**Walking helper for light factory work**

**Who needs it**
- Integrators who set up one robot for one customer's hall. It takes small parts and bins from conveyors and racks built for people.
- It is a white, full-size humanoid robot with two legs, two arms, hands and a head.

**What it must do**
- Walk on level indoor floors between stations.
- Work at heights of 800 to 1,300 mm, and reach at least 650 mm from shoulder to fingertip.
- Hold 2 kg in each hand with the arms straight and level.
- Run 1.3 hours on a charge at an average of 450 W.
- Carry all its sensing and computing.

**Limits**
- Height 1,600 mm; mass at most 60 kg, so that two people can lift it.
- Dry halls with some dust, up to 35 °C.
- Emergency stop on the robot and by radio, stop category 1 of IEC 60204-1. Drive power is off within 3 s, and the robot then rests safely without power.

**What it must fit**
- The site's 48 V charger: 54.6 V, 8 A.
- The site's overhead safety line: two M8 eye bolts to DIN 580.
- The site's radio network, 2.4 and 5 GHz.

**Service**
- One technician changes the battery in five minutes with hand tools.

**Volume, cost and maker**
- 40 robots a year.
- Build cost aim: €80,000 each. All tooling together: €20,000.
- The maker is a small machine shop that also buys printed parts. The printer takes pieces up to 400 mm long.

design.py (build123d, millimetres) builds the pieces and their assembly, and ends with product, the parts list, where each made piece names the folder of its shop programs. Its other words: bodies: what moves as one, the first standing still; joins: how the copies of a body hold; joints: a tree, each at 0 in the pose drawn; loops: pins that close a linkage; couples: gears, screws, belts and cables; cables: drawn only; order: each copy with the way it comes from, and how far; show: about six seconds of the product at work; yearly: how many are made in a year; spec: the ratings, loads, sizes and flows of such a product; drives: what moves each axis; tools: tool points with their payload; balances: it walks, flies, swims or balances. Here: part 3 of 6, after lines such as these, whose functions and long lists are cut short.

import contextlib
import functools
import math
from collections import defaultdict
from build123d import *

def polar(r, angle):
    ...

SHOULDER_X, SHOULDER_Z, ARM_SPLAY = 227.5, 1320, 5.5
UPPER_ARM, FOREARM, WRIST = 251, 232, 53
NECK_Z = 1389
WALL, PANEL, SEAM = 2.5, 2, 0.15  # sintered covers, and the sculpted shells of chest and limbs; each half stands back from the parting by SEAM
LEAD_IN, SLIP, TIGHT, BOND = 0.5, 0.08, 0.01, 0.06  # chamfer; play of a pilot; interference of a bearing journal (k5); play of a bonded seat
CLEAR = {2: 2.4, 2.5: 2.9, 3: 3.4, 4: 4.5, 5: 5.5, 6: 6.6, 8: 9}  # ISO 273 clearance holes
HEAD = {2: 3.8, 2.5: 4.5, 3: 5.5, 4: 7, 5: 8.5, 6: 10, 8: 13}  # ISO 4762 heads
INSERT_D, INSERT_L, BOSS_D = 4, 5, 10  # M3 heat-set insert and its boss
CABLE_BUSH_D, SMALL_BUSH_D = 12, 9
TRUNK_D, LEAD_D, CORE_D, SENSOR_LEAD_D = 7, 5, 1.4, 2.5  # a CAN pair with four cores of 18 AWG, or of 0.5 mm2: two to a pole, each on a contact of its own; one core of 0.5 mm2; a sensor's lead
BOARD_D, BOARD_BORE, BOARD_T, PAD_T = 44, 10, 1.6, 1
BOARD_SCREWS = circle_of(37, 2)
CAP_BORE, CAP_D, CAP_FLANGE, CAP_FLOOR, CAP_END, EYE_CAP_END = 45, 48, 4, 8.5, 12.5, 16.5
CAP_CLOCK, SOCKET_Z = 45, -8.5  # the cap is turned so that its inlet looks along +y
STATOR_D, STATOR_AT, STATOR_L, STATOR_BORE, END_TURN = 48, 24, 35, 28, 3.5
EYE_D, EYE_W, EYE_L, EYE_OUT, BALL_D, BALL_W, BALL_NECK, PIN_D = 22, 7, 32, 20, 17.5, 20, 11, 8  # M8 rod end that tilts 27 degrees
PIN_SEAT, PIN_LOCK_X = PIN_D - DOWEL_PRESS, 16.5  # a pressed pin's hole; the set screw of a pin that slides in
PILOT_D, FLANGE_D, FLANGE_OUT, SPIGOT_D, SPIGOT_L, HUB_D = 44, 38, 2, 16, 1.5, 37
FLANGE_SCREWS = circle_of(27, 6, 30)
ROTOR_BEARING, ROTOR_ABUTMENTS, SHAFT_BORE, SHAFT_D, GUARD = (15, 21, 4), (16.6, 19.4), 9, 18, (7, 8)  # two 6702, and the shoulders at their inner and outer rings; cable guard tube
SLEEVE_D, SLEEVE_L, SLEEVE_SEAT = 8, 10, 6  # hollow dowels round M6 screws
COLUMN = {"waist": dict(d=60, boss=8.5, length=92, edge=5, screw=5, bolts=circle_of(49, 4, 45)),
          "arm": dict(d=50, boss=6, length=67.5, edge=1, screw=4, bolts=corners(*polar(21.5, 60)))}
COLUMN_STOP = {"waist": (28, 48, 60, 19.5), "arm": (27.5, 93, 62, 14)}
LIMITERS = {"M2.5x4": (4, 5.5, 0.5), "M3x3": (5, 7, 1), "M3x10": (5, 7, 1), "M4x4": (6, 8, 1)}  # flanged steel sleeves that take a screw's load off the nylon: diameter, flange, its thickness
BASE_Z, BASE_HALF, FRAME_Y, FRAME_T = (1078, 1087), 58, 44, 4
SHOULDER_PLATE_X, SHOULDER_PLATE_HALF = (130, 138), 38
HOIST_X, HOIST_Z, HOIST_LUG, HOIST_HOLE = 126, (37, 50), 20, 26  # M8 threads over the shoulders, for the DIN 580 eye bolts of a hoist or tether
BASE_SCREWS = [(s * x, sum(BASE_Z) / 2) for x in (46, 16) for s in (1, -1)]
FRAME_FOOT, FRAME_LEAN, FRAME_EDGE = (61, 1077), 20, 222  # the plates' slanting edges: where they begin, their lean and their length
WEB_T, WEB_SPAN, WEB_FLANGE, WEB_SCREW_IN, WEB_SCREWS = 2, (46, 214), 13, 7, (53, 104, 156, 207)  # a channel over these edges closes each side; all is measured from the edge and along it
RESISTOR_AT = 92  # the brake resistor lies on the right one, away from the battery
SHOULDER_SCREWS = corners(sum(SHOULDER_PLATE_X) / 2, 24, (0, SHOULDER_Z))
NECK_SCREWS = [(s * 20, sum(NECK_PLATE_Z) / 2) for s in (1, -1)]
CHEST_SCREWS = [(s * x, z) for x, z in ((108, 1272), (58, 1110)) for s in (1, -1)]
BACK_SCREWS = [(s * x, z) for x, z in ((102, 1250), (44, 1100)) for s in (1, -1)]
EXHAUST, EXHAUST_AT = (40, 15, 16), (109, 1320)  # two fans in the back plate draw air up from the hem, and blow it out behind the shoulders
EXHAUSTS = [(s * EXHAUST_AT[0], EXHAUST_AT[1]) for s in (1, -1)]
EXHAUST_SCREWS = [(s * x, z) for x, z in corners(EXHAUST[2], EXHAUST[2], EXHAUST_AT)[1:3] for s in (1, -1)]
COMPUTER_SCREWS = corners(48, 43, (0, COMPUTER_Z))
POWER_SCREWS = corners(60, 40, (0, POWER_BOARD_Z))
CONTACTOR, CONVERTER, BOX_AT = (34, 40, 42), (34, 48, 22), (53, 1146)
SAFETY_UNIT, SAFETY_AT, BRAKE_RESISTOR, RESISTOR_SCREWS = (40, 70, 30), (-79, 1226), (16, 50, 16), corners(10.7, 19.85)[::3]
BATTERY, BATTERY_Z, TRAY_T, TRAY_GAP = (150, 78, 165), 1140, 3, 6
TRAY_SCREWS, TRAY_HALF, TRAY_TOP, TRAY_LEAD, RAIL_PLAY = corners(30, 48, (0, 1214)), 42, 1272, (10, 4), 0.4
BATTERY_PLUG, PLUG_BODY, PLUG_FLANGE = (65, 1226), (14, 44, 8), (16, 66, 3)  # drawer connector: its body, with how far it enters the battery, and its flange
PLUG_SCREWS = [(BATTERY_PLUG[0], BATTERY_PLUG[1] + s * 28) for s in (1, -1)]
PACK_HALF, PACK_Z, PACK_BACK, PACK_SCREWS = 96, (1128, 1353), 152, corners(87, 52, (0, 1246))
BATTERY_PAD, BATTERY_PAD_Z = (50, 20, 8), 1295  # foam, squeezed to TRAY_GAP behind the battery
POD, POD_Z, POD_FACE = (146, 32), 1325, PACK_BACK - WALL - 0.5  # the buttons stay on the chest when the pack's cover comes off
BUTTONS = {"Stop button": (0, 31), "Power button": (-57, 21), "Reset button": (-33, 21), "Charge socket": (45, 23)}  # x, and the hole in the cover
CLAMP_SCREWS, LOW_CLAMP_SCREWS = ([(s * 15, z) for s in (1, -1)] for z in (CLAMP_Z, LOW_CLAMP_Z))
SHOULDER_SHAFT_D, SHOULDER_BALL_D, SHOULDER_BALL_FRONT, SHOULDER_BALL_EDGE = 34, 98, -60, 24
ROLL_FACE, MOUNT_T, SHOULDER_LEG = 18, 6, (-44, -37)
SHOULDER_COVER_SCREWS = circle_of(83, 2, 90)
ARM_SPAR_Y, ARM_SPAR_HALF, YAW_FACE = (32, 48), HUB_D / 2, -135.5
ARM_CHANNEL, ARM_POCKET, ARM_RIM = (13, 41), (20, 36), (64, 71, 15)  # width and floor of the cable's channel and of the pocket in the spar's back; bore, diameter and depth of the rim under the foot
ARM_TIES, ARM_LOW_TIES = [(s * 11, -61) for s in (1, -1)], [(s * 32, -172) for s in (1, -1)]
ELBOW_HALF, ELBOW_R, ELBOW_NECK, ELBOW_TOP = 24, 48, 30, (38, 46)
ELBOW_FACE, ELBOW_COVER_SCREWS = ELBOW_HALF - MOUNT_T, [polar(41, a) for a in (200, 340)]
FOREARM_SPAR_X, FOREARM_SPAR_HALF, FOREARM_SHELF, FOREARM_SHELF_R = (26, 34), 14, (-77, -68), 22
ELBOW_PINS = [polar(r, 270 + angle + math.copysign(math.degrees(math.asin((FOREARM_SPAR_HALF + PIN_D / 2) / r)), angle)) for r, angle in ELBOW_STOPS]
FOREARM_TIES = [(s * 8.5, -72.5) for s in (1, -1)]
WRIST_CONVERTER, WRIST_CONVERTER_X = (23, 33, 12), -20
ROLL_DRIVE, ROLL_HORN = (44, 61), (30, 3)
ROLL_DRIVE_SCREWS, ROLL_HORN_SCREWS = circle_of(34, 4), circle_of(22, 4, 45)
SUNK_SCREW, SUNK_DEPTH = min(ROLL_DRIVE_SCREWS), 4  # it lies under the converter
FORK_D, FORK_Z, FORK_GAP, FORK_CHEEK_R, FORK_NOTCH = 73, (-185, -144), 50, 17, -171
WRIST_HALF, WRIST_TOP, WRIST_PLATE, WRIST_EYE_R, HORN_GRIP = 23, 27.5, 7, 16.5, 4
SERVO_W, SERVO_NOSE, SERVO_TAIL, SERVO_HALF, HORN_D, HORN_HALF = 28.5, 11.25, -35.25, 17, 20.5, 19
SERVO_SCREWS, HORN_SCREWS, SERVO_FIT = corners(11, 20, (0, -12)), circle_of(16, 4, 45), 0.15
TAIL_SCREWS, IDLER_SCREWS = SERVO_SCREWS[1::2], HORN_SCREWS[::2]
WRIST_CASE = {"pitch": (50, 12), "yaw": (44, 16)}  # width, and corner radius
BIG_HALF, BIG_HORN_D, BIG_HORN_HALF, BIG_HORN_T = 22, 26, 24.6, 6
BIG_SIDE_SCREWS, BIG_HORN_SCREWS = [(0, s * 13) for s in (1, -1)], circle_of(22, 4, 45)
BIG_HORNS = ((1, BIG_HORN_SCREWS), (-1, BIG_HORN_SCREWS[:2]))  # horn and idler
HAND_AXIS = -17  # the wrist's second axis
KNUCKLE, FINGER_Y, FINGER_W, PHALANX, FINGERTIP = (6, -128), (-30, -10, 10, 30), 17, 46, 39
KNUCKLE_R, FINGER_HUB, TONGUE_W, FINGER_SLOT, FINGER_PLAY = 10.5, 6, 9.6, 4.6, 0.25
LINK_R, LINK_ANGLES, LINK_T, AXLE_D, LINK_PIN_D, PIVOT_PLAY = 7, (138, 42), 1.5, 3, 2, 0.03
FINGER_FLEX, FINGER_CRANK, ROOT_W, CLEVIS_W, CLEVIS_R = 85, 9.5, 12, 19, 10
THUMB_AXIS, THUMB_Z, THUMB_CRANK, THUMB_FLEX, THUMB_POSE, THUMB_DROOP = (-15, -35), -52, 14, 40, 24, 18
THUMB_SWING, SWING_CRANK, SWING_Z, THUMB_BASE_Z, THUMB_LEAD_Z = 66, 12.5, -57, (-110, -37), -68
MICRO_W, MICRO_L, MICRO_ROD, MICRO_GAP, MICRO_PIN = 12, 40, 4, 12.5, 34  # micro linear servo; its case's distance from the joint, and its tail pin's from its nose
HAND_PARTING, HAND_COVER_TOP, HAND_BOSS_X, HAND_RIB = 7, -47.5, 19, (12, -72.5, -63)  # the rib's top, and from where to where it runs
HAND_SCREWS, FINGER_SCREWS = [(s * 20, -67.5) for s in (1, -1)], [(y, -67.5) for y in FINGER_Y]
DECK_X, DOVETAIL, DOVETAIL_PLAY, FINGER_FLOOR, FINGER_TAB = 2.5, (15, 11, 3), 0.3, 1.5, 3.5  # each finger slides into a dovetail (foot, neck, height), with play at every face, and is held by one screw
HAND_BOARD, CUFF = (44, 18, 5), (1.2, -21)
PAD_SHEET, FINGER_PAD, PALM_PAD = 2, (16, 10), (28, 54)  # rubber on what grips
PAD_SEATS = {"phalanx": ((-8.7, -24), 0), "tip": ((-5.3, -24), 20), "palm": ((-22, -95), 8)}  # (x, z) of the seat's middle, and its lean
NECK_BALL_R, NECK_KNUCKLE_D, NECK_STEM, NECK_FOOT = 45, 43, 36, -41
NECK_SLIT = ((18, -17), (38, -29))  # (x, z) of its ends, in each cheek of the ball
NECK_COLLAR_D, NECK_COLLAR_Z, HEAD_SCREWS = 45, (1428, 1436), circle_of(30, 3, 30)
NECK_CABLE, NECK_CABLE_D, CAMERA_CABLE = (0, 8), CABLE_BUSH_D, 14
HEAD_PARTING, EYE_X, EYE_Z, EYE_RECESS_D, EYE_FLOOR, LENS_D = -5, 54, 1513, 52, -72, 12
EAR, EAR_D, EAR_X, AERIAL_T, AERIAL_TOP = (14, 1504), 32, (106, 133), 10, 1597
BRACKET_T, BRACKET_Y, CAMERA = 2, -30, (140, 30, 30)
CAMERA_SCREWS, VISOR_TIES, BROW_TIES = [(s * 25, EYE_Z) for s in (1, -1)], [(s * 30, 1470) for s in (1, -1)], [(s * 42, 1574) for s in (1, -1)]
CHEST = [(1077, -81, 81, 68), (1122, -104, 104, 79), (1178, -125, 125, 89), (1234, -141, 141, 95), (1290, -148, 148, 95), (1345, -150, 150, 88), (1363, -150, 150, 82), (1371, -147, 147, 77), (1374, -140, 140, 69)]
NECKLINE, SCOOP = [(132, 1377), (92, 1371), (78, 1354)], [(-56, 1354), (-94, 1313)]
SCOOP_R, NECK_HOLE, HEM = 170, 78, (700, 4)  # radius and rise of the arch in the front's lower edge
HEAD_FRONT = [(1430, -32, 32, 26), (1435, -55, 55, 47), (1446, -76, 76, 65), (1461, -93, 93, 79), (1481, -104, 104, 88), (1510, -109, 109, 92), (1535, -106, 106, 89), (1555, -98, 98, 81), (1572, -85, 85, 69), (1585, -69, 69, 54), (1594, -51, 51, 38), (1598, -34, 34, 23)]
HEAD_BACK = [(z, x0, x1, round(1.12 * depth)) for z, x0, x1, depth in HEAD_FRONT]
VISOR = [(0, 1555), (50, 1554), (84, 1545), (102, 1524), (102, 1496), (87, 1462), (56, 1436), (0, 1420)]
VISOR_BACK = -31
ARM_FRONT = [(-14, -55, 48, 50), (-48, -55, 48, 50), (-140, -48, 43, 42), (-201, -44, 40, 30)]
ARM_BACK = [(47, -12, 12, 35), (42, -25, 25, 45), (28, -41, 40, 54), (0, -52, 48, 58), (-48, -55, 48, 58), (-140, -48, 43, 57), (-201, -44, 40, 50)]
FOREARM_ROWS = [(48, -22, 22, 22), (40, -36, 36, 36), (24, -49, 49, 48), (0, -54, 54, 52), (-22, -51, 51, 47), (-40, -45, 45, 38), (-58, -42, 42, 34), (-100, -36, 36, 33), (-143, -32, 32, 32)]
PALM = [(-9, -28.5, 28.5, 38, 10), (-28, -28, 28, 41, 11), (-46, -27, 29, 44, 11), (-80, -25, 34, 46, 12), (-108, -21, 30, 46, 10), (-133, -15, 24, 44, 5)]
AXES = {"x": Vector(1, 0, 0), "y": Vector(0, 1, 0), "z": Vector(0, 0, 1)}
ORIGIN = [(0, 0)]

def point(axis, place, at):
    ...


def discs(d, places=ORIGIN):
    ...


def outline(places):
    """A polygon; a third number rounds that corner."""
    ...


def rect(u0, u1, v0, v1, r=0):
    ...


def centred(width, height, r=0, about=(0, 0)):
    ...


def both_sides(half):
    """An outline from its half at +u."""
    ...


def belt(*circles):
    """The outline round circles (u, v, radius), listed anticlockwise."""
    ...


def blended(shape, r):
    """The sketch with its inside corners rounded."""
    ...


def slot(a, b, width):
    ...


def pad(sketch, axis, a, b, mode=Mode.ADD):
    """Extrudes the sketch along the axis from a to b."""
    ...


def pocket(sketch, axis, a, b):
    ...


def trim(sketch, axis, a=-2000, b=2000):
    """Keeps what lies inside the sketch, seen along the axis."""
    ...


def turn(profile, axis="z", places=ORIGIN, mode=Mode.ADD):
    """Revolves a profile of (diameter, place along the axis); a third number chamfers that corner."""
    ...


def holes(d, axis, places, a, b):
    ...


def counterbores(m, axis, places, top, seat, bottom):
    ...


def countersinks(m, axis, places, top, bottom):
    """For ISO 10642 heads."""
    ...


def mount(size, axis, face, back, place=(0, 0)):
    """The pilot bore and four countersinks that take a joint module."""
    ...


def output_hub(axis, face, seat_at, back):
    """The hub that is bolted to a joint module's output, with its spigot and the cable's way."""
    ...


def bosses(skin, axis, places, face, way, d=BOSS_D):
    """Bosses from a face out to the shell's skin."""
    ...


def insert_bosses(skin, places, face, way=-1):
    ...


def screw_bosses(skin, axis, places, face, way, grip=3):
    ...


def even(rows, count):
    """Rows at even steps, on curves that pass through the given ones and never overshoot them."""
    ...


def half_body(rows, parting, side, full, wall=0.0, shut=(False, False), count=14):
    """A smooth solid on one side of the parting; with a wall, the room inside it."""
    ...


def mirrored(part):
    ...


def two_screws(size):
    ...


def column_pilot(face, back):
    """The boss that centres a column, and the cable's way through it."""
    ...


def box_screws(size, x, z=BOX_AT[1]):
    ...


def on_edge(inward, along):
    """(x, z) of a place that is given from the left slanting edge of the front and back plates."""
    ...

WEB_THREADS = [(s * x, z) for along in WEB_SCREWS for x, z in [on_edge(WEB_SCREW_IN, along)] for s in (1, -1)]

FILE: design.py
def frame_plate(*windows):
    """What the front and back plates share; they lie from y = 0 to FRAME_T. windows: those of one's own, on the left."""
    shoulder, top = SHOULDER_PLATE_X[1] + 1, SHOULDER_Z + 30
    pad(both_sides([(*FRAME_FOOT, 3), on_edge(0, FRAME_EDGE), (shoulder, SHOULDER_Z - 28, 6), (shoulder, top, 3), (100, top, 6), (60, 1318, 10)]), "y", 0, FRAME_T)
    pocket(Sketch() + windows + [mirror(w, Plane.YZ, mode=Mode.PRIVATE) for w in windows] + centred(64, 44, 8, (0, 1124)) + centred(82, 70, 8, (0, 1217)) + centred(76, 20, 5, (0, 1287)), "y", 0, FRAME_T)
    holes(CLEAR[4], "y", BASE_SCREWS + SHOULDER_SCREWS + NECK_SCREWS, 0, FRAME_T)
    holes(CLEAR[3], "y", COMPUTER_SCREWS, 0, FRAME_T)
    holes(4, "y", WEB_THREADS, 0, FRAME_T)


def make_front_plate():
    with BuildPart() as part:
        frame_plate(outline([(73, 1184, 5), (86, 1184, 5), (102, 1236, 5), (94, 1260, 5), (73, 1260, 5)]),
                    outline([(48, 1282, 5), (96, 1282, 5), (120, 1300, 5), (120, 1334, 5), (102, 1334, 5), (64, 1304, 5), (48, 1304, 5)]))
        holes(CLEAR[3], "y", CHEST_SCREWS + box_screws(CONTACTOR, BOX_AT[0]) + box_screws(CONVERTER, -BOX_AT[0]), 0, FRAME_T)
        holes(3, "y", POWER_SCREWS, 0, FRAME_T)
    return part.part


def make_back_plate():
    with BuildPart() as part:
        frame_plate(rect(48, 86, 1280, 1304, 5), rect(42, 68, 1128, 1166, 5), discs(EXHAUST[0] - 2, [EXHAUST_AT]))
        holes(9, "y", CHEST_SCREWS, 0, FRAME_T)  # for the driver
        holes(3, "y", BACK_SCREWS + CLAMP_SCREWS + TRAY_SCREWS + PLUG_SCREWS + EXHAUST_SCREWS, 0, FRAME_T)
        holes(CLEAR[3], "y", box_screws(SAFETY_UNIT, *SAFETY_AT), 0, FRAME_T)
        pocket(centred(PLUG_BODY[0] + 1, PLUG_BODY[1] + 1, 3.5, BATTERY_PLUG), "y", 0, FRAME_T)
    return part.part


WEB_WINDOWS = [(y, z) for y in (-21, 21) for z in (146, 188)]
WEB_WINDOW_D, WEB_RESISTOR_SCREWS = 28, [(-u, RESISTOR_AT + v) for u, v in RESISTOR_SCREWS]


def make_side_web():
    """It takes the frame's shear fore and aft. x = 0 is the plates' edge, and z runs up along it."""
    inner, outer, (low, high) = FRAME_Y + FRAME_T, FRAME_Y + FRAME_T + WEB_T, WEB_SPAN
    with BuildPart() as part:
        pad(outline([(-WEB_FLANGE, -outer), (2 * WEB_T, -outer, 2 * WEB_T), (2 * WEB_T, outer, 2 * WEB_T), (-WEB_FLANGE, outer),
                     (-WEB_FLANGE, inner), (WEB_T, inner, WEB_T), (WEB_T, -inner, WEB_T), (-WEB_FLANGE, -inner)]), "z", low, high)
        holes(CLEAR[4], "y", [(-WEB_SCREW_IN, z) for z in WEB_SCREWS], -outer, outer)
        holes(CLEAR[3], "x", WEB_RESISTOR_SCREWS, WEB_T, 2 * WEB_T)
        holes(WEB_WINDOW_D, "x", WEB_WINDOWS, WEB_T, 2 * WEB_T)
    return part.part


BATTERY_Y = FRAME_Y + FRAME_T + TRAY_T + TRAY_GAP
BATTERY_SCREWS = [(s * 30, BATTERY_Y + BATTERY[1] / 2) for s in (1, -1)]


def bent(u, v, to_u, to_v, t):
    """The section of an angle bent at a radius of t; (u, v) is its outer corner."""
    du, dv = math.copysign(t, to_u - u), math.copysign(t, to_v - v)
    return outline([(u, v, 2 * t), (to_u, v), (to_u, v + dv), (u + du, v + dv, t), (u + du, to_v), (u, to_v)])


def make_battery_tray():
    back, low, end = FRAME_Y + FRAME_T, BATTERY_Z - TRAY_T, BATTERY_Y + BATTERY[1]
    with BuildPart() as part:
        pad(bent(back, low, end, TRAY_TOP, TRAY_T), "x", -TRAY_HALF, TRAY_HALF)
        trim(both_sides([(TRAY_HALF, back), (TRAY_HALF, end - TRAY_LEAD[0]), (TRAY_HALF - TRAY_LEAD[1], end)]), "z")  # leads the battery's rails on
        holes(CLEAR[3], "y", TRAY_SCREWS, back, back + TRAY_T)
        holes(CLEAR[4], "z", BATTERY_SCREWS, low, BATTERY_Z)
    return part.part


def make_battery_pad():
    width, height, thickness = BATTERY_PAD
    with BuildPart() as part:
        pad(centred(width, height, 3), "z", 0, thickness)
    return part.part


@functools.cache
def chest_body(side, wall):
    (x0, z0), (x1, z1), (x2, z2) = NECKLINE
    with BuildPart() as body:
        add(half_body(CHEST, 0, side, 0.86, wall, (False, True), 26))
        pocket(both_sides([(x2 + wall / 2, z2 - wall, 8 + wall), (x1 + wall / 2, z1 - wall, 16 - wall), (x0, z0 - wall), (x0, z0 + 9)]), "y", -120, 120)
        if side < 0:
            high, low = (Vector(0, *p) for p in SCOOP)
            along = (high - low).normalized()
            middle = low + Vector(1, 0, 0).cross(along) * SCOOP_R - along * 60
            extrude(Plane(middle, z_dir=along) * discs(2 * (SCOOP_R + wall)), 180, mode=Mode.SUBTRACT)
    return body.part


def chest_half(side):
    add(chest_body(side, 0) - chest_body(side, PANEL))
    holes(SHOULDER_SHAFT_D + 3, "x", [(0, SHOULDER_Z)], -160, 160)
    holes(NECK_HOLE, "z", ORIGIN, NECKLINE[2][1] - 8, NECKLINE[2][1] + 8)
    holes(HOIST_HOLE, "z", [(HOIST_X, 0), (-HOIST_X, 0)], SHOULDER_Z + HOIST_Z[1], CHEST[-1][0])


def make_chest_front():
    with BuildPart() as part:
        chest_half(-1)
        holes(2 * HEM[0], "y", [(0, CHEST[0][0] + HEM[1] - HEM[0])], -120, 0)
        insert_bosses(chest_body(-1, 0), CHEST_SCREWS, -FRAME_Y - FRAME_T)
    return part.part


PACK_FACE = 80

def make_chest_back():
    """All of it is."""
    skin = chest_body(1, 0)
    with BuildPart() as part:
        chest_half(1)
        for at in EXHAUSTS:  # a duct from each exhaust fan to its vents
            add(pad(centred(EXHAUST[0] + 5, EXHAUST[0] + 5, 5.5, at) - centred(EXHAUST[0] + 1, EXHAUST[0] + 1, 3.5, at), "y", FRAME_Y + FRAME_T + EXHAUST[1] - 4, 120, Mode.PRIVATE) & skin)
        screw_bosses(skin, "y", BACK_SCREWS, FRAME_Y + FRAME_T, 1, 4)
        bosses(skin, "y", PACK_SCREWS, PACK_FACE - 14, 1, 16)
        holes(BOSS_D + 0.6, "y", PACK_SCREWS, PACK_FACE, 120)
        holes(INSERT_D, "y", PACK_SCREWS, PACK_FACE, PACK_FACE - INSERT_L - 3)
        holes(7, "y", CHEST_SCREWS, 40, 120)  # a long driver frees the chest's front through them
        pocket(rect(-BATTERY[0] / 2 - 2, BATTERY[0] / 2 + 2, BATTERY_Z - 8, BATTERY_Z + BATTERY[2] + 5, 3), "y", 56, 120)
        pad(centred(*POD, 6, (0, POD_Z)), "y", PACK_FACE - 2, POD_FACE)
        pocket(centred(POD[0] - 2 * WALL, POD[1] - 2 * WALL, 6 - WALL, (0, POD_Z)), "y", 60, POD_FACE - 4)
        holes(16.2, "y", [(x, POD_Z) for x, _ in BUTTONS.values()], POD_FACE - 4, POD_FACE)
        pocket(Sketch() + [slot((s * (PACK_HALF + 4), z), (s * (EXHAUST_AT[0] + 17), z), 5) for s in (1, -1) for z in range(EXHAUST_AT[1] - 16, EXHAUST_AT[1] + 17, 8)], "y", 40, 120)  # vents
    return part.part


def make_pack_cover():
    """The black pack over the battery; its rim follows the chest."""
    low, high = PACK_Z
    shape = lambda inset, y: Plane.XZ.offset(-y) * both_sides([(PACK_HALF - 12 - inset, low + inset, 10 - min(inset, 6)), (PACK_HALF - inset, low + 64, 60), (PACK_HALF - inset, high - inset, 14 - min(inset, 8))])
    with BuildPart() as part:
        skin = loft([shape(0, 60), shape(0, PACK_BACK - 10), shape(10, PACK_BACK)], ruled=True)
        loft([shape(WALL, 59), shape(WALL, PACK_BACK - 11), shape(11, PACK_BACK - WALL)], ruled=True, mode=Mode.SUBTRACT)
        add(Pos(0, 0.6, 0) * chest_body(1, 0), mode=Mode.SUBTRACT)
        screw_bosses(skin, "y", PACK_SCREWS, PACK_FACE, 1, 4)
        pad(centred(*BATTERY_PAD[:2], 3, (0, BATTERY_PAD_Z)), "y", BATTERY_Y + BATTERY[1] + TRAY_GAP, PACK_BACK - 1)  # the pad's seat
        pocket(Sketch() + [discs(d, [(x, POD_Z)]) for x, d in BUTTONS.values()], "y", POD_FACE, PACK_BACK)
        pocket(Sketch() + [slot((-45, z), (45, z), 4) for z in range(1170, 1290, 14)], "y", PACK_BACK - 5, PACK_BACK)  # vents
    return part.part


# Arm

SHAFT_L = SHOULDER_X + SHOULDER_LEG[0] - SHOULDER_PLATE_X[0] - FLANGE_OUT


def make_shoulder_shaft():
    with BuildPart() as part:
        turn([(SHAFT_BORE + 1, -SPIGOT_L), (SPIGOT_D - SLIP, -SPIGOT_L, 0.3), (SPIGOT_D - SLIP, 0), (SHOULDER_SHAFT_D, 0, LEAD_IN), (SHOULDER_SHAFT_D, SHAFT_L, LEAD_IN),
              (SPIGOT_D - SLIP, SHAFT_L), (SPIGOT_D - SLIP, SHAFT_L + SPIGOT_L, 0.3), (SHAFT_BORE + 1, SHAFT_L + SPIGOT_L, 1.5)])
        holes(CLEAR[4], "z", FLANGE_SCREWS, 0, SHAFT_L)
    return part.part


def make_shoulder_bracket():
    """Joins the shaft, at -x, to the roll module."""
    outer, inner = SHOULDER_LEG
    back, d = ROLL_FACE + MOUNT_T, SHOULDER_BALL_D - 2 * WALL - 0.6
    with BuildPart() as part:
        pad(discs(d) & rect(outer, d, -d, d), "y", ROLL_FACE, back)
        pad(discs(d) & rect(outer, inner, -19, 19), "y", -18, ROLL_FACE)
        mount(20, "y", ROLL_FACE, back)
        holes(CLEAR[3], "y", SHOULDER_COVER_SCREWS, ROLL_FACE, back)
        holes(SPIGOT_D, "x", ORIGIN, outer, inner)
        counterbores(4, "x", FLANGE_SCREWS, inner, outer + 2.8, outer)
        pocket(rect(-20, 0, -LEAD_D / 2, LEAD_D / 2), "x", inner, outer)  # cable way
    return part.part


@functools.cache
def shoulder_ball(wall):
    r, back = SHOULDER_BALL_D / 2 - wall, ROLL_FACE + MOUNT_T + bool(wall)
    with BuildPart() as body:
        revolve(outline([(0, SHOULDER_BALL_FRONT + wall), (r, SHOULDER_BALL_FRONT + wall, SHOULDER_BALL_EDGE - wall), (r, back), (0, back)]), Axis.Y)
    return body.part


def make_shoulder_cover():
    with BuildPart() as part:
        add(shoulder_ball(0) - shoulder_ball(WALL))
        pad(discs(BOSS_D + 0.6, SHOULDER_COVER_SCREWS), "y", ROLL_FACE, ROLL_FACE - 14)
        holes(INSERT_D, "y", SHOULDER_COVER_SCREWS, ROLL_FACE, ROLL_FACE - INSERT_L - 3)
        pocket(slot((0, 0), (40, 0), SHOULDER_SHAFT_D + 1), "x", -60, -38)
    return part.part


def make_arm_bracket():
    """From the roll module's output down to the yaw module: a channel, and a foot with a deep rim that runs out into it."""
    (front, back), half, (bore, d, depth) = ARM_SPAR_Y, ARM_SPAR_HALF, ARM_RIM
    low = YAW_FACE - MOUNT_T
    tangent = polar(d / 2, math.degrees(math.atan2(back, half) - math.acos(d / 2 / math.hypot(half, back))))
    foot = discs(d) + both_sides([tangent, (half, back)])
    with BuildPart() as part:
        pad(blended(rect(-half, half, YAW_FACE, 0) + rect(-d / 2, d / 2, low, YAW_FACE), 8.5), "y", front, back)
        trim(foot, "z")
        pad(foot, "z", low - depth, YAW_FACE)
        holes(bore, "z", ORIGIN, low - depth, low)
        output_hub("y", ROLL_FACE + FLANGE_OUT, ROLL_FACE + FLANGE_OUT + 12, back)
        mount(17, "z", YAW_FACE, low)
        holes(PIN_SEAT, "z", [(0, COLUMN_STOP["arm"][0])], low, YAW_FACE)
        holes(CLEAR[3], "y", ARM_TIES, front, back)
        pocket(slot((0, 0), (0, -54), ARM_CHANNEL[0]), "y", ARM_CHANNEL[1], back)
        pocket(slot((0, -34), (0, -54), 8), "y", front, back)  # cable way
        pocket(slot((0, -82), (0, -116), ARM_POCKET[0]), "y", ARM_POCKET[1], back)
    return part.part


def saddle():
    holes(SHOULDER_BALL_D + 3, "y", ORIGIN, -80, ROLL_FACE + MOUNT_T + 3)


def make_left_arm_back():
    skin = half_body(ARM_BACK, 0, 1, 0.68, count=22)
    with BuildPart() as part:
        add(skin - half_body(ARM_BACK, 0, 1, 0.68, PANEL, (True, False), 22))
        saddle()
        pocket(outline([(-70, -56), (-40, -38), (-20, 0), (-20, 60), (-70, 60)]), "y", -1, ROLL_FACE + MOUNT_T + 3)
        screw_bosses(skin, "y", ARM_TIES, ARM_SPAR_Y[1], 1)
        screw_bosses(skin, "y", ARM_LOW_TIES, SEAM, 1)
    return part.part


def make_left_arm_front():
    skin = half_body(ARM_FRONT, 0, -1, 0.6, count=8)
    with BuildPart() as part:
        add(skin - half_body(ARM_FRONT, 0, -1, 0.6, PANEL, count=8))
        saddle()
        pocket(outline([(-70, -56), (-40, -38), (-40, 0), (-70, 0)]), "y", -80, 1)
        for places, face in ((ARM_TIES, ARM_SPAR_Y[0]), (ARM_LOW_TIES, SEAM)):
            bosses(skin, "y", places, -1, -1)
            pad(discs(BOSS_D, places), "y", -2, face)
            holes(INSERT_D, "y", places, face, face - INSERT_L - 3)
    return part.part


def make_right_arm_front():
    return mirrored(make_left_arm_front())


def make_right_arm_back():
    return mirrored(make_left_arm_back())


def make_elbow_bracket():
    low, high = ELBOW_TOP
    with BuildPart() as part:
        pad(centred(2 * ELBOW_HALF, 2 * ELBOW_HALF), "z", low, high)
        (y, z), _ = ELBOW_COVER_SCREWS
        pad(blended(discs(69) + belt((y, z, 4.2), (*ELBOW_PINS[1], 8), (-y, z, 4.2), (0, 0, 26)) + rect(-ELBOW_HALF, ELBOW_HALF, 0, high), 8.5), "x", ELBOW_FACE, ELBOW_HALF)
        mount(17, "x", ELBOW_FACE, ELBOW_HALF)
        countersinks(3, "x", ELBOW_COVER_SCREWS, ELBOW_HALF, ELBOW_FACE)
        holes(PIN_SEAT, "x", ELBOW_PINS, ELBOW_FACE, ELBOW_HALF)
        column_pilot(high, low)
        holes(CLEAR[4], "z", COLUMN["arm"]["bolts"], low, high)
    return part.part


def make_elbow_cover():
    band = lambda inset, top: discs(2 * (ELBOW_R - inset)) + rect(inset - ELBOW_NECK, ELBOW_NECK - inset, 0, top)
    with BuildPart() as part:
        pad(band(0, ELBOW_R + 1) - band(WALL, ELBOW_R + 2), "x", -ELBOW_HALF, ELBOW_HALF)
        pad(discs(BOSS_D + 1, ELBOW_COVER_SCREWS), "x", ELBOW_FACE - 12, ELBOW_FACE)
        holes(INSERT_D, "x", ELBOW_COVER_SCREWS, ELBOW_FACE, ELBOW_FACE - INSERT_L - 3)
    return part.part


def make_forearm_bracket():
    inner, outer = FOREARM_SPAR_X
    low, high = FOREARM_SHELF
    r, half, face, edge = FOREARM_SHELF_R, FOREARM_SPAR_HALF, ELBOW_FACE + FLANGE_OUT, WRIST_CONVERTER_X - WRIST_CONVERTER[0] / 2
    with BuildPart() as part:
        pad(blended(rect(-half, half, low, 0) + discs(HUB_D), 8.5), "x", inner, outer)
        pad(outline([(edge, -half, 4), (-16, -r, 6), (12, -r), (inner - 3, -half, 6.5), (outer, -half), (outer, half), (inner - 3, half, 6.5), (12, r), (-16, r, 6), (edge, half, 4)]), "z", low, high)
        pocket(rect(outer - 2, outer, -half, half), "z", low, high + 3)  # clears the shells
        output_hub("x", face, face + 8, outer)
        holes(CLEAR[3], "z", ROLL_DRIVE_SCREWS, low, high)
        counterbores(3, "z", [SUNK_SCREW], high, high - SUNK_DEPTH, low)
        holes(3, "z", [(WRIST_CONVERTER_X, y) for _, y in two_screws(WRIST_CONVERTER)], low, high)
        holes(SMALL_BUSH_D, "z", ORIGIN, low, high)
        holes(CLEAR[4], "y", FOREARM_TIES, -r, r)
    return part.part


def forearm_half(side):
    """Cheeks over the elbow module, and the slot in which the elbow's cover turns."""
    skin = half_body(FOREARM_ROWS, 0, side, 0.58, count=24)
    add(skin - half_body(FOREARM_ROWS, 0, side, 0.58, PANEL, count=24))
    half = ELBOW_HALF + 1.5
    pocket(discs(2 * ELBOW_R + 4) + rect(-70, 70, -8, 70), "x", -half, half)
    pocket(both_sides([(half, 0), (half, -54, 5), (0, -60, 50)]), "y", -70, -10)
    return skin


def make_forearm_front():
    with BuildPart() as part:
        insert_bosses(forearm_half(-1), FOREARM_TIES, -FOREARM_SHELF_R)
    return part.part


def make_forearm_back():
    with BuildPart() as part:
        screw_bosses(forearm_half(1), "y", FOREARM_TIES, FOREARM_SHELF_R, 1, 5)
    return part.part


ROLL_OUTPUT = FOREARM_SHELF[0] - ROLL_DRIVE[1] - ROLL_HORN[1]


def horn_seats(axis, middle, outside):
    """Holes for the steel sleeves through which a wrist servo's horn and idler are screwed."""
    d, flange, _ = LIMITERS["M2.5x4"]
    for side, places in BIG_HORNS:
        places, seat_at = [(middle[0] + u, middle[1] + v) for u, v in places], side * (BIG_HORN_HALF + HORN_GRIP)
        holes(d, axis, places, side * BIG_HORN_HALF, seat_at)
        holes(flange + 0.7, axis, places, seat_at, side * outside)


def make_wrist_fork():
    low, high = FORK_Z
    axis, r = (0, -FOREARM), FORK_CHEEK_R
    with BuildPart() as part:
        turn([(8, ROLL_OUTPUT), (ROLL_HORN[0] + 6, ROLL_OUTPUT), (ROLL_HORN[0] + 6, high), (FORK_D, high, 4), (FORK_D, -FOREARM - r), (FORK_GAP - 1, -FOREARM - r), (FORK_GAP - 1, ROLL_OUTPUT - 10), (8, ROLL_OUTPUT - 10)])
        pocket(outline([(-50, low), (-4, low), (10, FORK_NOTCH, 5), (50, FORK_NOTCH), (50, -FOREARM - r), (-50, -FOREARM - r)]), "x", -FORK_GAP / 2, FORK_GAP / 2)  # the notch behind takes the cable's bight
        trim(discs(2 * r, [axis]) + both_sides([(50, 0), (50, low), (28, low), (r - 0.2, -FOREARM - 2)]), "x")
        for side in (1, -1):
            pad(discs(BIG_HORN_D + 4, [axis]), "x", side * BIG_HORN_HALF, side * (FORK_GAP / 2 + 1))
        horn_seats("x", axis, FORK_D)
        holes(LIMITERS["M3x10"][0], "z", ROLL_HORN_SCREWS, ROLL_OUTPUT, ROLL_OUTPUT - 10)
    return part.part


def side_seats(axis, places, face, outside):
    """Holes for the steel sleeves through which a wrist servo's case is screwed."""
    d, flange, _ = LIMITERS["M2.5x4"]
    holes(d, axis, places, face, face + HORN_GRIP)
    holes(flange + 0.7, axis, places, face + HORN_GRIP, outside)


def make_wrist_block():
    """A tunnel round the pitch servo, whose axis is x; its two plates hold the yaw servo's horn."""
    half, plate, (width, r) = WRIST_HALF, BIG_HORN_HALF + WRIST_PLATE, WRIST_CASE["pitch"]
    with BuildPart() as part:
        pad(centred(2 * plate, 2 * WRIST_TOP, 8) + rect(-plate, plate, -WRIST - half, 0), "x", -half, half)
        trim(discs(2 * WRIST_EYE_R, [(0, -WRIST)]) + both_sides([(WRIST_EYE_R - 0.4, -WRIST - 3), (half, -WRIST_TOP), (half, WRIST_TOP, 2)]), "y")
        pocket(centred(100, 2 * BIG_HORN_HALF), "z", -WRIST_TOP, -80)
        pocket(centred(width + 2 * SERVO_FIT, width + 2 * SERVO_FIT, r, (-SERVO_FIT, 0)), "x", -half, half)
        pocket(centred(12, 24, 3), "y", 0, plate)  # for the servo's two plugs
        side_seats("y", [(v, u) for u, v in BIG_SIDE_SCREWS], width / 2, plate)
        horn_seats("y", (0, -WRIST), plate)
    return part.part


# Hand. A finger hangs down -z from its knuckle, and closes toward -x.

LINK_ANCHOR, LINK_EYE = (polar(LINK_R, angle) for angle in LINK_ANGLES)
LINK_L = math.dist(LINK_ANCHOR, (LINK_EYE[0], LINK_EYE[1] - PHALANX))
THUMB_EAR = 90 + THUMB_DROOP + THUMB_FLEX / 2
CHEEK_IN = ROOT_W / 2 + FINGER_PLAY


def tail_pin(crank, flex):
    """(across, along) from a joint to its servo's tail pin: the rod leans as far to one side as to the other."""
    return crank * (1 + math.cos(math.radians(flex / 2))) / 2, MICRO_GAP + MICRO_PIN


FINGER_TAIL, FINGER_PIN = tail_pin(FINGER_CRANK, FINGER_FLEX), polar(FINGER_CRANK, FINGER_FLEX / 2)
THUMB_TAIL = (tail_pin(THUMB_CRANK, THUMB_FLEX)[0] - THUMB_CRANK, THUMB_Z - MICRO_GAP - MICRO_PIN)
THUMB_PIN = (polar(THUMB_CRANK, THUMB_POSE - THUMB_FLEX / 2)[0] - THUMB_CRANK, THUMB_Z + polar(THUMB_CRANK, THUMB_POSE - THUMB_FLEX / 2)[1])
SWING_TAIL, SWING_PIN = tail_pin(SWING_CRANK, THUMB_SWING), polar(SWING_CRANK, -THUMB_SWING / 2)


def pad_frame(kind, y=0):
    """z looks out of a rubber pad's seat, and x runs along the finger."""
    place, lean = PAD_SEATS[kind]
    return Plane(point("y", place, y), x_dir=point("y", polar(1, 90 + lean), 0), z_dir=point("y", polar(1, 180 + lean), 0))


def pad_seat(kind, size, y=0):
    extrude(pad_frame(kind, y) * centred(size[0] + 0.4, size[1] + 0.4, 3.2), 10, mode=Mode.SUBTRACT)


def make_pad(size):
    with BuildPart() as part:
        pad(centred(*size, 3), "z", 0, PAD_SHEET)
    return part.part


def phalanx(crank_pin, flex):
    """Its root turns between two cheeks, with an ear for the servo's rod; the link's anchor pin passes through a curved slot."""
    joint, half, r = (0, -PHALANX), FINGER_W / 2, KNUCKLE_R - 1
    pad(discs(2 * KNUCKLE_R) + outline([(KNUCKLE_R - 0.1, 0), (r, 0.5 - PHALANX), joint, (-r, r - PHALANX), (0.1 - KNUCKLE_R, 0)]) + discs(2 * FINGER_HUB, [joint]), "y", -half, half)
    trim(centred(2 * KNUCKLE_R + 0.2, FINGER_W, 3.5), "z")
    for side in (1, -1):
        pocket(discs(2 * CLEVIS_R + 1.4) + rect(-15, 15, -7, 15), "y", side * ROOT_W / 2, side * half)
    pad(belt((0, 0, 5), (*crank_pin, 3.2)), "y", -ROOT_W / 2, ROOT_W / 2)
    pocket(discs(2 * KNUCKLE_R + 2) + belt((0, 0, 6), (*crank_pin, 5)) + rect(-6.5, 8, -PHALANX, 0), "y", -FINGER_SLOT / 2, FINGER_SLOT / 2)
    pocket(discs(2 * r + 1.6, [joint]), "y", -TONGUE_W / 2 - FINGER_PLAY, TONGUE_W / 2 + FINGER_PLAY)
    with BuildSketch(mode=Mode.PRIVATE) as arc:
        SlotArc(Edge.make_circle(LINK_R, start_angle=LINK_ANGLES[0] - 2, end_angle=LINK_ANGLES[0] + flex + 2), LINK_PIN_D + 0.6)
    pocket(arc.sketch + discs(LINK_PIN_D + PIVOT_PLAY, [crank_pin]) + discs(AXLE_D + PIVOT_PLAY) + discs(AXLE_D, [joint]), "y", -half, half)
    pad_seat("phalanx", FINGER_PAD)


def make_finger_phalanx():
    with BuildPart() as part:
        phalanx(FINGER_PIN, FINGER_FLEX)
    return part.part


def make_thumb_phalanx():
    with BuildPart() as part:
        phalanx(polar(THUMB_CRANK, THUMB_EAR), THUMB_FLEX)
    return part.part


def dovetail(y, x, play=0.0):
    """Its section across z; its foot lies at x. play: square to its foot and flanks."""
    foot, neck, height = DOVETAIL
    slope = (foot - neck) / 2 / height
    side = play * math.hypot(1, slope)
    wide, narrow = foot / 2 + side + slope * play, neck / 2 + side
    return outline([(x - play, y - wide), (x + height, y - narrow), (x + height, y + narrow), (x - play, y + wide)])


def make_finger_base():
    """Carries one finger and its servo, so that the servo's thrust stays in it; the knuckle is its origin."""
    (kx, kz), (top, stop, end), half = KNUCKLE, HAND_RIB, CLEVIS_W / 2
    deck, floor, back, front = DECK_X - kx, DECK_X + DOVETAIL[2] - kx, FINGER_TAIL[0] + 4.5, KNUCKLE_R + 0.7
    with BuildPart() as part:
        pad(discs(2 * CLEVIS_R) + outline([(floor, 0), (CLEVIS_R - 0.5, 0), (back, 20), (back, stop - kz), (floor, stop - kz)]), "y", -half, half)
        pocket(rect(-20, 20, -20, MICRO_GAP + MICRO_L + 0.6), "y", -CHEEK_IN, CHEEK_IN)
        pad(dovetail(0, deck) + rect(floor, floor + FINGER_FLOOR, -half, half), "z", front, stop - kz)
        pad(rect(top - kx, top - kx + FINGER_TAB, stop - kz, end - kz), "y", -4.5, 4.5)
        holes(CLEAR[3], "x", [(0, FINGER_SCREWS[0][1] - kz)], top - kx, back)
        pocket(discs(AXLE_D) + discs(LINK_PIN_D, [LINK_ANCHOR, FINGER_TAIL]), "y", -half, half)
        holes(LINK_PIN_D + 0.6, "y", [FINGER_PIN], 0, half)  # the rod's pin goes in through it
    return part.part


def make_fingertip():
    r, half = KNUCKLE_R - 1, FINGER_W / 2
    rows = [(0, -r, r, half), (-16, -9, 9, half), (-26, -6.5, 8.5, 7.5), (-34, -2.5, 7, 6), (-FINGERTIP, 1, 5, 3)]
    with BuildPart() as part:
        loft([Plane.XY.offset(z) * rect(x0, x1, -y, y, min(3.5, 0.45 * (x1 - x0))) for z, x0, x1, y in rows])
        pocket(outline([(0, 0), (15, -0.8), (15, 5), (-15, 5), (-15, -15)]) + discs(2 * FINGER_HUB + 0.8), "y", -FINGER_W, FINGER_W)
        pad(belt((0, 0, FINGER_HUB), (*LINK_EYE, 2.7)) + rect(-4, 5, -10, 0), "y", -TONGUE_W / 2, TONGUE_W / 2)
        pocket(outline([(-8, 10), (12, 10), (12, 0), (9, 0), (2.5, 1.5), (-8, -1)]), "y", -LINK_T / 2 - FINGER_PLAY, LINK_T / 2 + FINGER_PLAY)
        pocket(belt((0, 0, 1), (*LINK_EYE, 4)) + outline([(-8, 10), (-8, -7), (3, -1), (3, 10)]), "y", -LINK_T / 2 - FINGER_PLAY, LINK_T / 2 + FINGER_PLAY)
        holes(AXLE_D + PIVOT_PLAY, "y", ORIGIN, -half, half)
        holes(LINK_PIN_D, "y", [LINK_EYE], -half, half)
        pad_seat("tip", FINGER_PAD)
    return part.part


def make_finger_link():
    with BuildPart() as part:
        pad(rect(0, LINK_L, -1.6, 1.6) + discs(5.2, [(0, 0), (LINK_L, 0)]), "z", -LINK_T / 2, LINK_T / 2)
        holes(LINK_PIN_D + PIVOT_PLAY, "z", [(0, 0), (LINK_L, 0)], -LINK_T, LINK_T)
    return part.part


def thumb_place(x, z):
    """(x, z) from the swing axis of a place that is given from the straight thumb's knuckle."""
    back, up = polar(x, 90 + THUMB_DROOP), polar(z, THUMB_DROOP)
    return back[0] + up[0] - THUMB_CRANK, back[1] + up[1] + THUMB_Z


def make_left_thumb_base():
    """It swings about z, and holds the thumb and its servo; the swing servo's rod lies in the fork of its crank."""
    (low, high), half = THUMB_BASE_Z, CLEVIS_W / 2
    with BuildPart() as part:
        pad(rect(-8, 9.5, -half, half, 2.5), "z", low, high)
        pad(discs(2 * CLEVIS_R, [thumb_place(0, 0)]) + outline([(-THUMB_CRANK, THUMB_Z), (0, THUMB_Z - 10), (0, high), (-8, high), (-THUMB_CRANK, THUMB_Z + CLEVIS_R - 0.5)]), "y", -half, half)
        pad(belt((4, -3, 5), (*SWING_PIN, 3)), "z", SWING_Z - 5.5, SWING_Z + 5.5)
        pocket(rect(-40, MICRO_W / 2 + 0.5, THUMB_Z - MICRO_GAP - MICRO_L - 0.6, high - 3.5), "y", -CHEEK_IN, CHEEK_IN)
        pocket(rect(6, 20, -20, 20), "z", SWING_Z - FINGER_SLOT / 2, SWING_Z + FINGER_SLOT / 2)
        pocket(discs(AXLE_D, [thumb_place(0, 0)]) + discs(LINK_PIN_D, [thumb_place(*LINK_ANCHOR), THUMB_TAIL]), "y", -half, half)
        holes(LINK_PIN_D + 0.6, "y", [THUMB_PIN], 0, half)
        pocket(slot((0, THUMB_LEAD_Z), (12, THUMB_LEAD_Z), 4), "y", CHEEK_IN - 1, half)  # cable way
        holes(LINK_PIN_D + PIVOT_PLAY, "z", [SWING_PIN], SWING_Z - 5.5, SWING_Z + 5.5)
        holes(AXLE_D + PIVOT_PLAY, "z", ORIGIN, high, high - 3.5)
        holes(AXLE_D + PIVOT_PLAY, "z", ORIGIN, low, low + 6)
    return part.part


def make_right_thumb_base():
    return mirrored(make_left_thumb_base())


@functools.cache
def palm_body(wall):
    with BuildPart() as body:
        loft([Plane.XY.offset(z - (k == 11) * bool(wall)) * rect(x0 + wall, x1 - wall, wall - half, half - wall, r - wall) for k, (z, x0, x1, half, r) in enumerate(even(PALM, 12))])
    return body.part


PALM_PAD_Y = 8


def hand_cover_zone(inset):
    return rect(HAND_PARTING + inset, 60, KNUCKLE[1] - 20, HAND_COVER_TOP - inset)


def make_left_palm():
    (tx, ty), (low, high), (top, stop, end), (proud, cuff) = THUMB_AXIS, THUMB_BASE_Z, HAND_RIB, CUFF
    plate, rack, front = BIG_HORN_HALF + WRIST_PLATE + 0.6, FINGER_Y[-1] + CLEVIS_W / 2 + FINGER_PLAY, KNUCKLE[1] + KNUCKLE_R + 0.7
    (z, x0, x1, half, r), tail = PALM[0], (tx + SWING_TAIL[0], ty + SWING_TAIL[1])
    width, corner = WRIST_CASE["yaw"]
    floor = HAND_AXIS - width / 2 - SERVO_FIT
    with BuildPart() as part:
        add(palm_body(0))
        pad(rect(x0 - proud, x1 + proud, -half - 2 - proud, half + 2 + proud, r + proud), "z", z, cuff)
        pocket(hand_cover_zone(0), "y", -60, 60)
        pocket(rect(-40, 40, KNUCKLE[1] - 20, front), "y", -rack, rack)
        pocket(Sketch() + [dovetail(y, DECK_X, DOVETAIL_PLAY) for y in FINGER_Y] + rect(DECK_X + DOVETAIL[2] - DOVETAIL_PLAY, 20, -rack, rack), "z", front, stop)
        pad(rect(HAND_PARTING, top, -36, 36), "z", stop, end)
        pad(discs(BOSS_D - 1, HAND_SCREWS), "x", top, HAND_BOSS_X)
        holes(INSERT_D, "x", HAND_SCREWS, HAND_BOSS_X, HAND_BOSS_X - INSERT_L - 3)
        holes(INSERT_D, "x", FINGER_SCREWS, top, top - INSERT_L - 2)
        pocket(Sketch() + [outline([(s * x1 * 2, z + 3 - x1), (s * x1 * 2, z + 4), (s * (x1 - 7), z + 4)]) for s in (1, -1)], "y", -60, 60)  # these edges pass the wrist block
        swept = discs(2 * WRIST_EYE_R + 1.4) + both_sides([polar(WRIST_EYE_R + 0.6, -60), (60, 14), (60, 30)])
        for side, screws_at in BIG_HORNS:
            pocket(Pos(0, HAND_AXIS) * swept, "y", side * plate, side * BIG_HALF)
            holes(HEAD[2.5] + 1.5, "y", [(s * u, HAND_AXIS + v) for u, v in screws_at[:3] for s in (1, -1)], side * plate, side * 60)  # the horn's screws pass the cuff
        pocket(rect(-width / 2 - 2 * SERVO_FIT, width / 2, floor, 20, corner), "y", -BIG_HALF, BIG_HALF)
        side_seats("x", [(v, HAND_AXIS + u) for u, v in BIG_SIDE_SCREWS], width / 2, 60)
        pocket(centred(5, 10, 2, (0, plate)), "z", z, floor - 5)  # cable ways
        pocket(slot((0, plate), (13, 0), 6), "z", floor + 2, floor - 5)
        holes(8, "z", [(13, 0)], floor + 4, HAND_COVER_TOP - 1)
        holes(5, "x", [(tail[1], SWING_Z - 2)], top, tail[0])
        pocket(slot((top, 0), (0, 0), 5) + slot((0, 0), (tx, ty + 12), 5), "z", THUMB_LEAD_Z - 2.5, THUMB_LEAD_Z + 2.5)
        pocket(outline([(-50, ty + 13.2), (tx + 12, ty + 13.2), (tx + 16, ty + 8), (tx + 16, -60), (-50, -60)]), "z", low - FINGER_PLAY, high + FINGER_PLAY)
        pocket(centred(MICRO_W + 2.6, 2 * CHEEK_IN, 0, (tail[0], SWING_Z)), "y", -60, ty + MICRO_GAP + MICRO_L + 1)
        holes(LINK_PIN_D, "z", [tail], floor + 1, SWING_Z - 12)
        holes(AXLE_D, "z", [THUMB_AXIS], z, -140)
        pad_seat("palm", PALM_PAD, PALM_PAD_Y)
    return part.part


def make_right_palm():
    return mirrored(make_left_palm())


def make_hand_cover():
    """The back of the hand; it carries no load."""
    skin = palm_body(0)
    with BuildPart() as part:
        add(skin - palm_body(PANEL))
        bosses(skin, "x", HAND_SCREWS, HAND_BOSS_X, 1)
        counterbores(3, "x", HAND_SCREWS, 60, HAND_BOSS_X + 4, HAND_BOSS_X)
        trim(hand_cover_zone(SEAM), "y")
    return part.part


# Neck and head


def make_neck_post():
    """Stands on the yaw servo's horn and holds the pitch servo; z = 0 is the pitch axis."""
    half, side_wall = SERVO_W / 2 + SERVO_FIT, SERVO_HALF + 3
    with BuildPart() as part:
        pad(discs(NECK_KNUCKLE_D, [(0, 3)]), "y", -half - 8, -half)
        fillet(part.edges().filter_by(GeomType.CIRCLE).sort_by(Axis.Y)[0], 6)
        pad(rect(-NECK_STEM / 2, NECK_STEM / 2, NECK_FOOT, 0), "y", -half - 5, -half)
        pad(rect(-side_wall, side_wall, -half - 1, half + 2.5, 2), "z", NECK_FOOT, -27)
        pocket(centred(2 * SERVO_HALF, 2 * half), "z", SERVO_TAIL - SERVO_FIT, 0)
        holes(5.4, "z", HORN_SCREWS, SERVO_TAIL, NECK_FOOT + 3)
        holes(CLEAR[2], "z", HORN_SCREWS, NECK_FOOT + 3, NECK_FOOT)
        holes(CLEAR[2.5], "x", TAIL_SCREWS, -side_wall, side_wall)
    return part.part


def make_neck_ball():
    """Bolted to the pitch servo's horn and idler, it carries the head."""
    half, top = NECK_KNUCKLE_D / 2 + 2, NECK_COLLAR_Z[0] - NECK_Z
    with BuildPart() as part:
        Sphere(NECK_BALL_R, rotation=(0, 90, 0))
        pocket(centred(100, 100), "z", top, 60)
        pocket(centred(100, 100), "z", -31, -60)
        pocket(discs(63) + outline([(-50, -40), (50, -40), (50, -8), (0, 0), (-50, 0)]), "x", -half, half)
        pocket(discs(2 * half - 1, [(0, 3)]), "y", -60, -12)
        pocket(Sketch() + [slot(*((side * x, z) for x, z in NECK_SLIT), 2.5) for side in (1, -1)], "y", -60, -8)
        for side, places in ((1, HORN_SCREWS), (-1, IDLER_SCREWS)):
            pad(discs(HORN_D + 1), "x", side * HORN_HALF, side * (half + 1))
            counterbores(2, "x", places, side * 60, side * (HORN_HALF + 4), side * HORN_HALF)
        holes(INSERT_D, "z", HEAD_SCREWS, top, top - INSERT_L - 2)
        holes(NECK_CABLE_D, "z", [NECK_CABLE], 20, top)
    return part.part


def make_neck_collar():
    low, high = NECK_COLLAR_Z
    with BuildPart() as part:
        pad(discs(NECK_COLLAR_D) - discs(NECK_CABLE_D + 0.6, [NECK_CABLE]), "z", low, high)
        holes(CLEAR[3], "z", HEAD_SCREWS, low, high)
    return part.part


BRACKET_HALF, BRACKET_REAR, BRACKET_TOP = 38, 22, EYE_Z + 14


def make_head_bracket():
    low = NECK_COLLAR_Z[1]
    with BuildPart() as part:
        pad(bent(BRACKET_Y, low, BRACKET_REAR, BRACKET_TOP, BRACKET_T), "x", -BRACKET_HALF, BRACKET_HALF)
        pocket(discs(NECK_CABLE_D, [NECK_CABLE]) + discs(CLEAR[3], HEAD_SCREWS), "z", low, low + BRACKET_T)
        pocket(discs(CLEAR[3], CAMERA_SCREWS + VISOR_TIES) + discs(CAMERA_CABLE, [(0, EYE_Z)]), "y", BRACKET_Y, BRACKET_Y + BRACKET_T)
    return part.part


@functools.cache
def head_body(side, wall):
    return half_body(HEAD_FRONT if side < 0 else HEAD_BACK, HEAD_PARTING, side, 0.62, wall, (True, True), 24)


def visor_zone(gap):
    """What the visor takes of the head's front."""
    middle = sum(z for _, z in VISOR) / len(VISOR)
    half = [(x + gap * bool(x), z + math.copysign(gap, z - middle)) for x, z in VISOR]
    with BuildSketch() as sketch:
        with BuildLine():
            Spline(*half, *[(-x, z) for x, z in half[-2:0:-1]], periodic=True)
        make_face()
    return sketch.sketch, "y", -150, VISOR_BACK + gap

def make_head_front():
    skin = head_body(-1, 0)
    with BuildPart() as part:
        add(skin - head_body(-1, WALL))
        pocket(*visor_zone(0.3))
        insert_bosses(skin, BROW_TIES, HEAD_PARTING - SEAM - 1)
        holes(NECK_COLLAR_D + 1, "z", ORIGIN, 1420, NECK_COLLAR_Z[1])
    return part.part


def make_visor():
    skin, eyes = head_body(-1, 0), [(EYE_X, EYE_Z), (-EYE_X, EYE_Z)]
    with BuildPart() as part:
        add(skin - head_body(-1, WALL))
        trim(*visor_zone(0))
        bosses(skin, "y", eyes, EYE_FLOOR + WALL, -1, EYE_RECESS_D + 2 * WALL)
        holes(EYE_RECESS_D, "y", eyes, EYE_FLOOR, -150)
        holes(LENS_D + 4.1, "y", eyes, EYE_FLOOR, EYE_FLOOR + 1)
        holes(LENS_D, "y", eyes, EYE_FLOOR, EYE_FLOOR + WALL)
        insert_bosses(skin, VISOR_TIES, BRACKET_Y)
    return part.part


def make_head_back():
    skin = head_body(1, 0)
    with BuildPart() as part:
        add(skin - head_body(1, WALL))
        holes(NECK_COLLAR_D + 1, "z", ORIGIN, 1420, NECK_COLLAR_Z[1])
        for places, face in ((VISOR_TIES, BRACKET_Y + BRACKET_T), (BROW_TIES, HEAD_PARTING - SEAM - 1)):
            bosses(skin, "y", places, 0, 1)
            pad(discs(BOSS_D, places), "y", face, 1)
            counterbores(3, "y", places, 150, face + 4, face)
        for side in (1, -1):
            bosses(skin, "x", [EAR], side * (EAR_X[0] - 9), side, EAR_D + 3)
            holes(EAR_D + 0.4, "x", [EAR], side * EAR_X[0], side * 120)
            holes(INSERT_D, "x", [EAR], side * EAR_X[0], side * (EAR_X[0] - INSERT_L - 3))
            holes(5.4, "x", [(EAR[0], EAR[1] + 9)], side * (EAR_X[0] - 9), side * 120)
    return part.part


def make_aerial():
    """The ear with its blade; a hollow peg clocks it and lets the lead in. Its axis is x."""
    inner, outer = EAR_X
    top, middle = AERIAL_TOP - EAR[1], outer - AERIAL_T / 2
    with BuildPart() as part:
        pad(discs(EAR_D), "x", inner, outer)
        pad(both_sides([(11, 0), (6, top, 3)]), "x", outer - AERIAL_T, outer)
        pad(discs(5, [(0, 9)]), "x", inner - 3, inner)
        counterbores(3, "x", ORIGIN, outer, inner + 4, inner)
        holes(3, "x", [(0, 9)], inner - 3, middle + 2)
        holes(4, "z", [(middle, 0)], 7, top)
    return part.part


# Assembly. Each call places copies, gives them their body, and adds a step to the order.

places, bodies, order = defaultdict(list), defaultdict(list), [[]]
joins, joints, loops, couples, drives, tools, cables = [], [], [], [], [], [], []
MOTOR_BACKS, WINDINGS, ENCODERS, SPLITTERS = {}, [], [], {}  # for the cables: each driver cap's frame; its body, and how far in the coils begin; each output encoder's body and frame; each splitter's frame
WORLD, X, Y, Z = Location(), *AXES.values()
SIDES = {1: "left", -1: "right"}
STANDARDS = {"Screw": "ISO4762", "Button screw": "ISO7380", "Countersunk screw": "ISO10642", "Set screw": "ISO4026"}


def spot(at, *place):
    return [round(v, 4) for v in (at * Pos(*place)).position]


def way_of(at, way):
    return [round(v, 6) for v in (at * Pos(Vector(way).normalized())).position - at.position]


def frame(origin, z_dir, x_dir=None):
    return Plane(origin, x_dir=x_dir, z_dir=z_dir).location


def facing(at, axis, place, level, sign=1):
    """A frame on a face, with its z along the axis."""
    return at * frame(point(axis, place, level), AXES[axis] * sign, Y if axis == "x" else X)


def copy_of(piece, at, body):
    places[piece].append(at)
    bodies[body].append(f"{piece}-{len(places[piece])}")
    return bodies[body][-1]


def step(copies, at, way, travel):
    order[-1].append({"put": copies, "from": way_of(at, way), "travel": travel} if order[-1] else {"put": copies})
    return copies


def put(piece, at, body, way=Z, travel=40, **joined):
    """joined: press=, glue= name the copy that it is joined to."""
    name, = step([copy_of(piece, at, body)], at, way, travel)
    joins.extend([name, other, how] for how, other in joined.items())
    return name


def put_unit(at, way, travel, *parts):
    """The parts of one bought unit, each as (piece, body) or (piece, body, place)."""
    return step([copy_of(part[0], part[2] if len(part) > 2 else at, part[1]) for part in parts], at, way, travel)


def screws(size, at, axis, where, level, sign, body, kind="Screw"):
    """Their heads bear on that level and look toward sign. Those that go into steel or aluminium get medium threadlocker."""
    names = [copy_of(f"{kind} {size}", facing(at, axis, place, level, sign), body) for place in where]
    return step(names, at, AXES[axis] * sign, int(size.split("x")[1]) + 4)


def inserts(host, at, axis, where, level, sign, body):
    names = step([copy_of("Insert", facing(at, axis, place, level, sign), body) for place in where], at, AXES[axis] * sign, INSERT_L + 3)
    joins.extend([name, host, "press"] for name in names)  # knurled, and melted in


def pin(size, at, axis, place, start, sign, body, host, travel=None):
    """It reaches from start toward sign, and comes from there. It is pressed into its host, if it has one."""
    d, length = map(int, size.split("x"))
    return put(f"{'Knurled pin' if d <= AXLE_D else 'Pin'} {size}", facing(at, axis, place, start, sign), body, Z, travel or length + 10, **({"press": host} if host else {}))


def bearing(name, at, outer_body, inner_body, travel=30):
    return put_unit(at, Z, travel, (f"{name} outer ring", outer_body), (f"{name} inner ring", inner_body))


@contextlib.contextmanager
def group(name, at, way, travel):
    """What is put inside is built aside, and then brought in as one."""
    order.append([])
    yield
    steps = order.pop()
    order[-1].append({"group": name, "steps": steps})
    order[-1].append({"put": ["@" + name], **({"from": way_of(at, way), "travel": travel} if len(order[-1]) > 1 else {})})


def joint(name, kind, on, moves, at, axis, span=None):
    joints.append({"name": name, "type": kind, "on": on, "moves": moves, "at": spot(at, 0, 0, 0), "axis": way_of(at, axis), **({"range": span} if span else {})})


def loop(a, b, at, axis, **more):
    loops.append({"between": [a, b], "at": spot(at, 0, 0, 0), "axis": way_of(at, axis), **more})


def drive(name, by, rated, peak, speed, **more):
    drives.append({"joint": name, "by": list(by), "rated": rated, "peak": peak, "speed": speed, **more})


def limiters(size, host, at, axis, where, level, sign, body):
    names = step([copy_of(f"Limiter {size}", facing(at, axis, place, level, sign), body) for place in where], at, AXES[axis] * sign, 14)
    joins.extend([name, host, "press"] for name in names)


def hollow_dowels(host, at, axis, where, face, sign, body):
    names = step([copy_of("Hollow dowel", facing(at, axis, place, face - sign * SLEEVE_L / 2, sign), body) for place in where], at, AXES[axis] * sign, SLEEVE_L)
    joins.extend([name, host, "press"] for name in names)


def driver_cap(name, piece, at, body, stack):
    """The motor's lead is bent outward over the housing's rim. The notch in the cap's flange passes over it, and its plug goes into the socket from outside."""
    MOTOR_BACKS[name] = at
    at = at * Rot(0, 0, CAP_CLOCK)
    WINDINGS.append((body, at, stack - END_TURN))
    with group(f"{name} cap", at, -Z, 20):
        cap = put(piece, at, body)
        put("Thermal pad", at * Pos(0, 0, -CAP_FLOOR), body, Z, 15)
        put("Driver board", at * Pos(0, 0, PAD_T - CAP_FLOOR), body, Z, 15)
        screws("M2x6", at, "z", BOARD_SCREWS, PAD_T + BOARD_T - CAP_FLOOR, 1, body)
    return cap


def rod_end(at, host, body, ball_body, pin_frame):
    """at: its eye, with z away from the actuator."""
    nut = put("Jam nut", at * Pos(0, 0, -EYE_OUT), body, Z, 10)
    ball = frame(at.position, way_of(pin_frame, Z), way_of(pin_frame, X))
    eye, _ = put_unit(at, Z, 25, ("Rod end", body), ("Rod end ball", ball_body, ball))
    joins.extend([eye, other, "glue"] for other in (host, nut))  # threadlocker


def aimed(rear, front, across):
    """A frame at rear whose z points to front, and the distance."""
    z = (front - rear).normalized()
    return frame(rear, z, Vector(across) - z * z.dot(Vector(across))), (front - rear).length
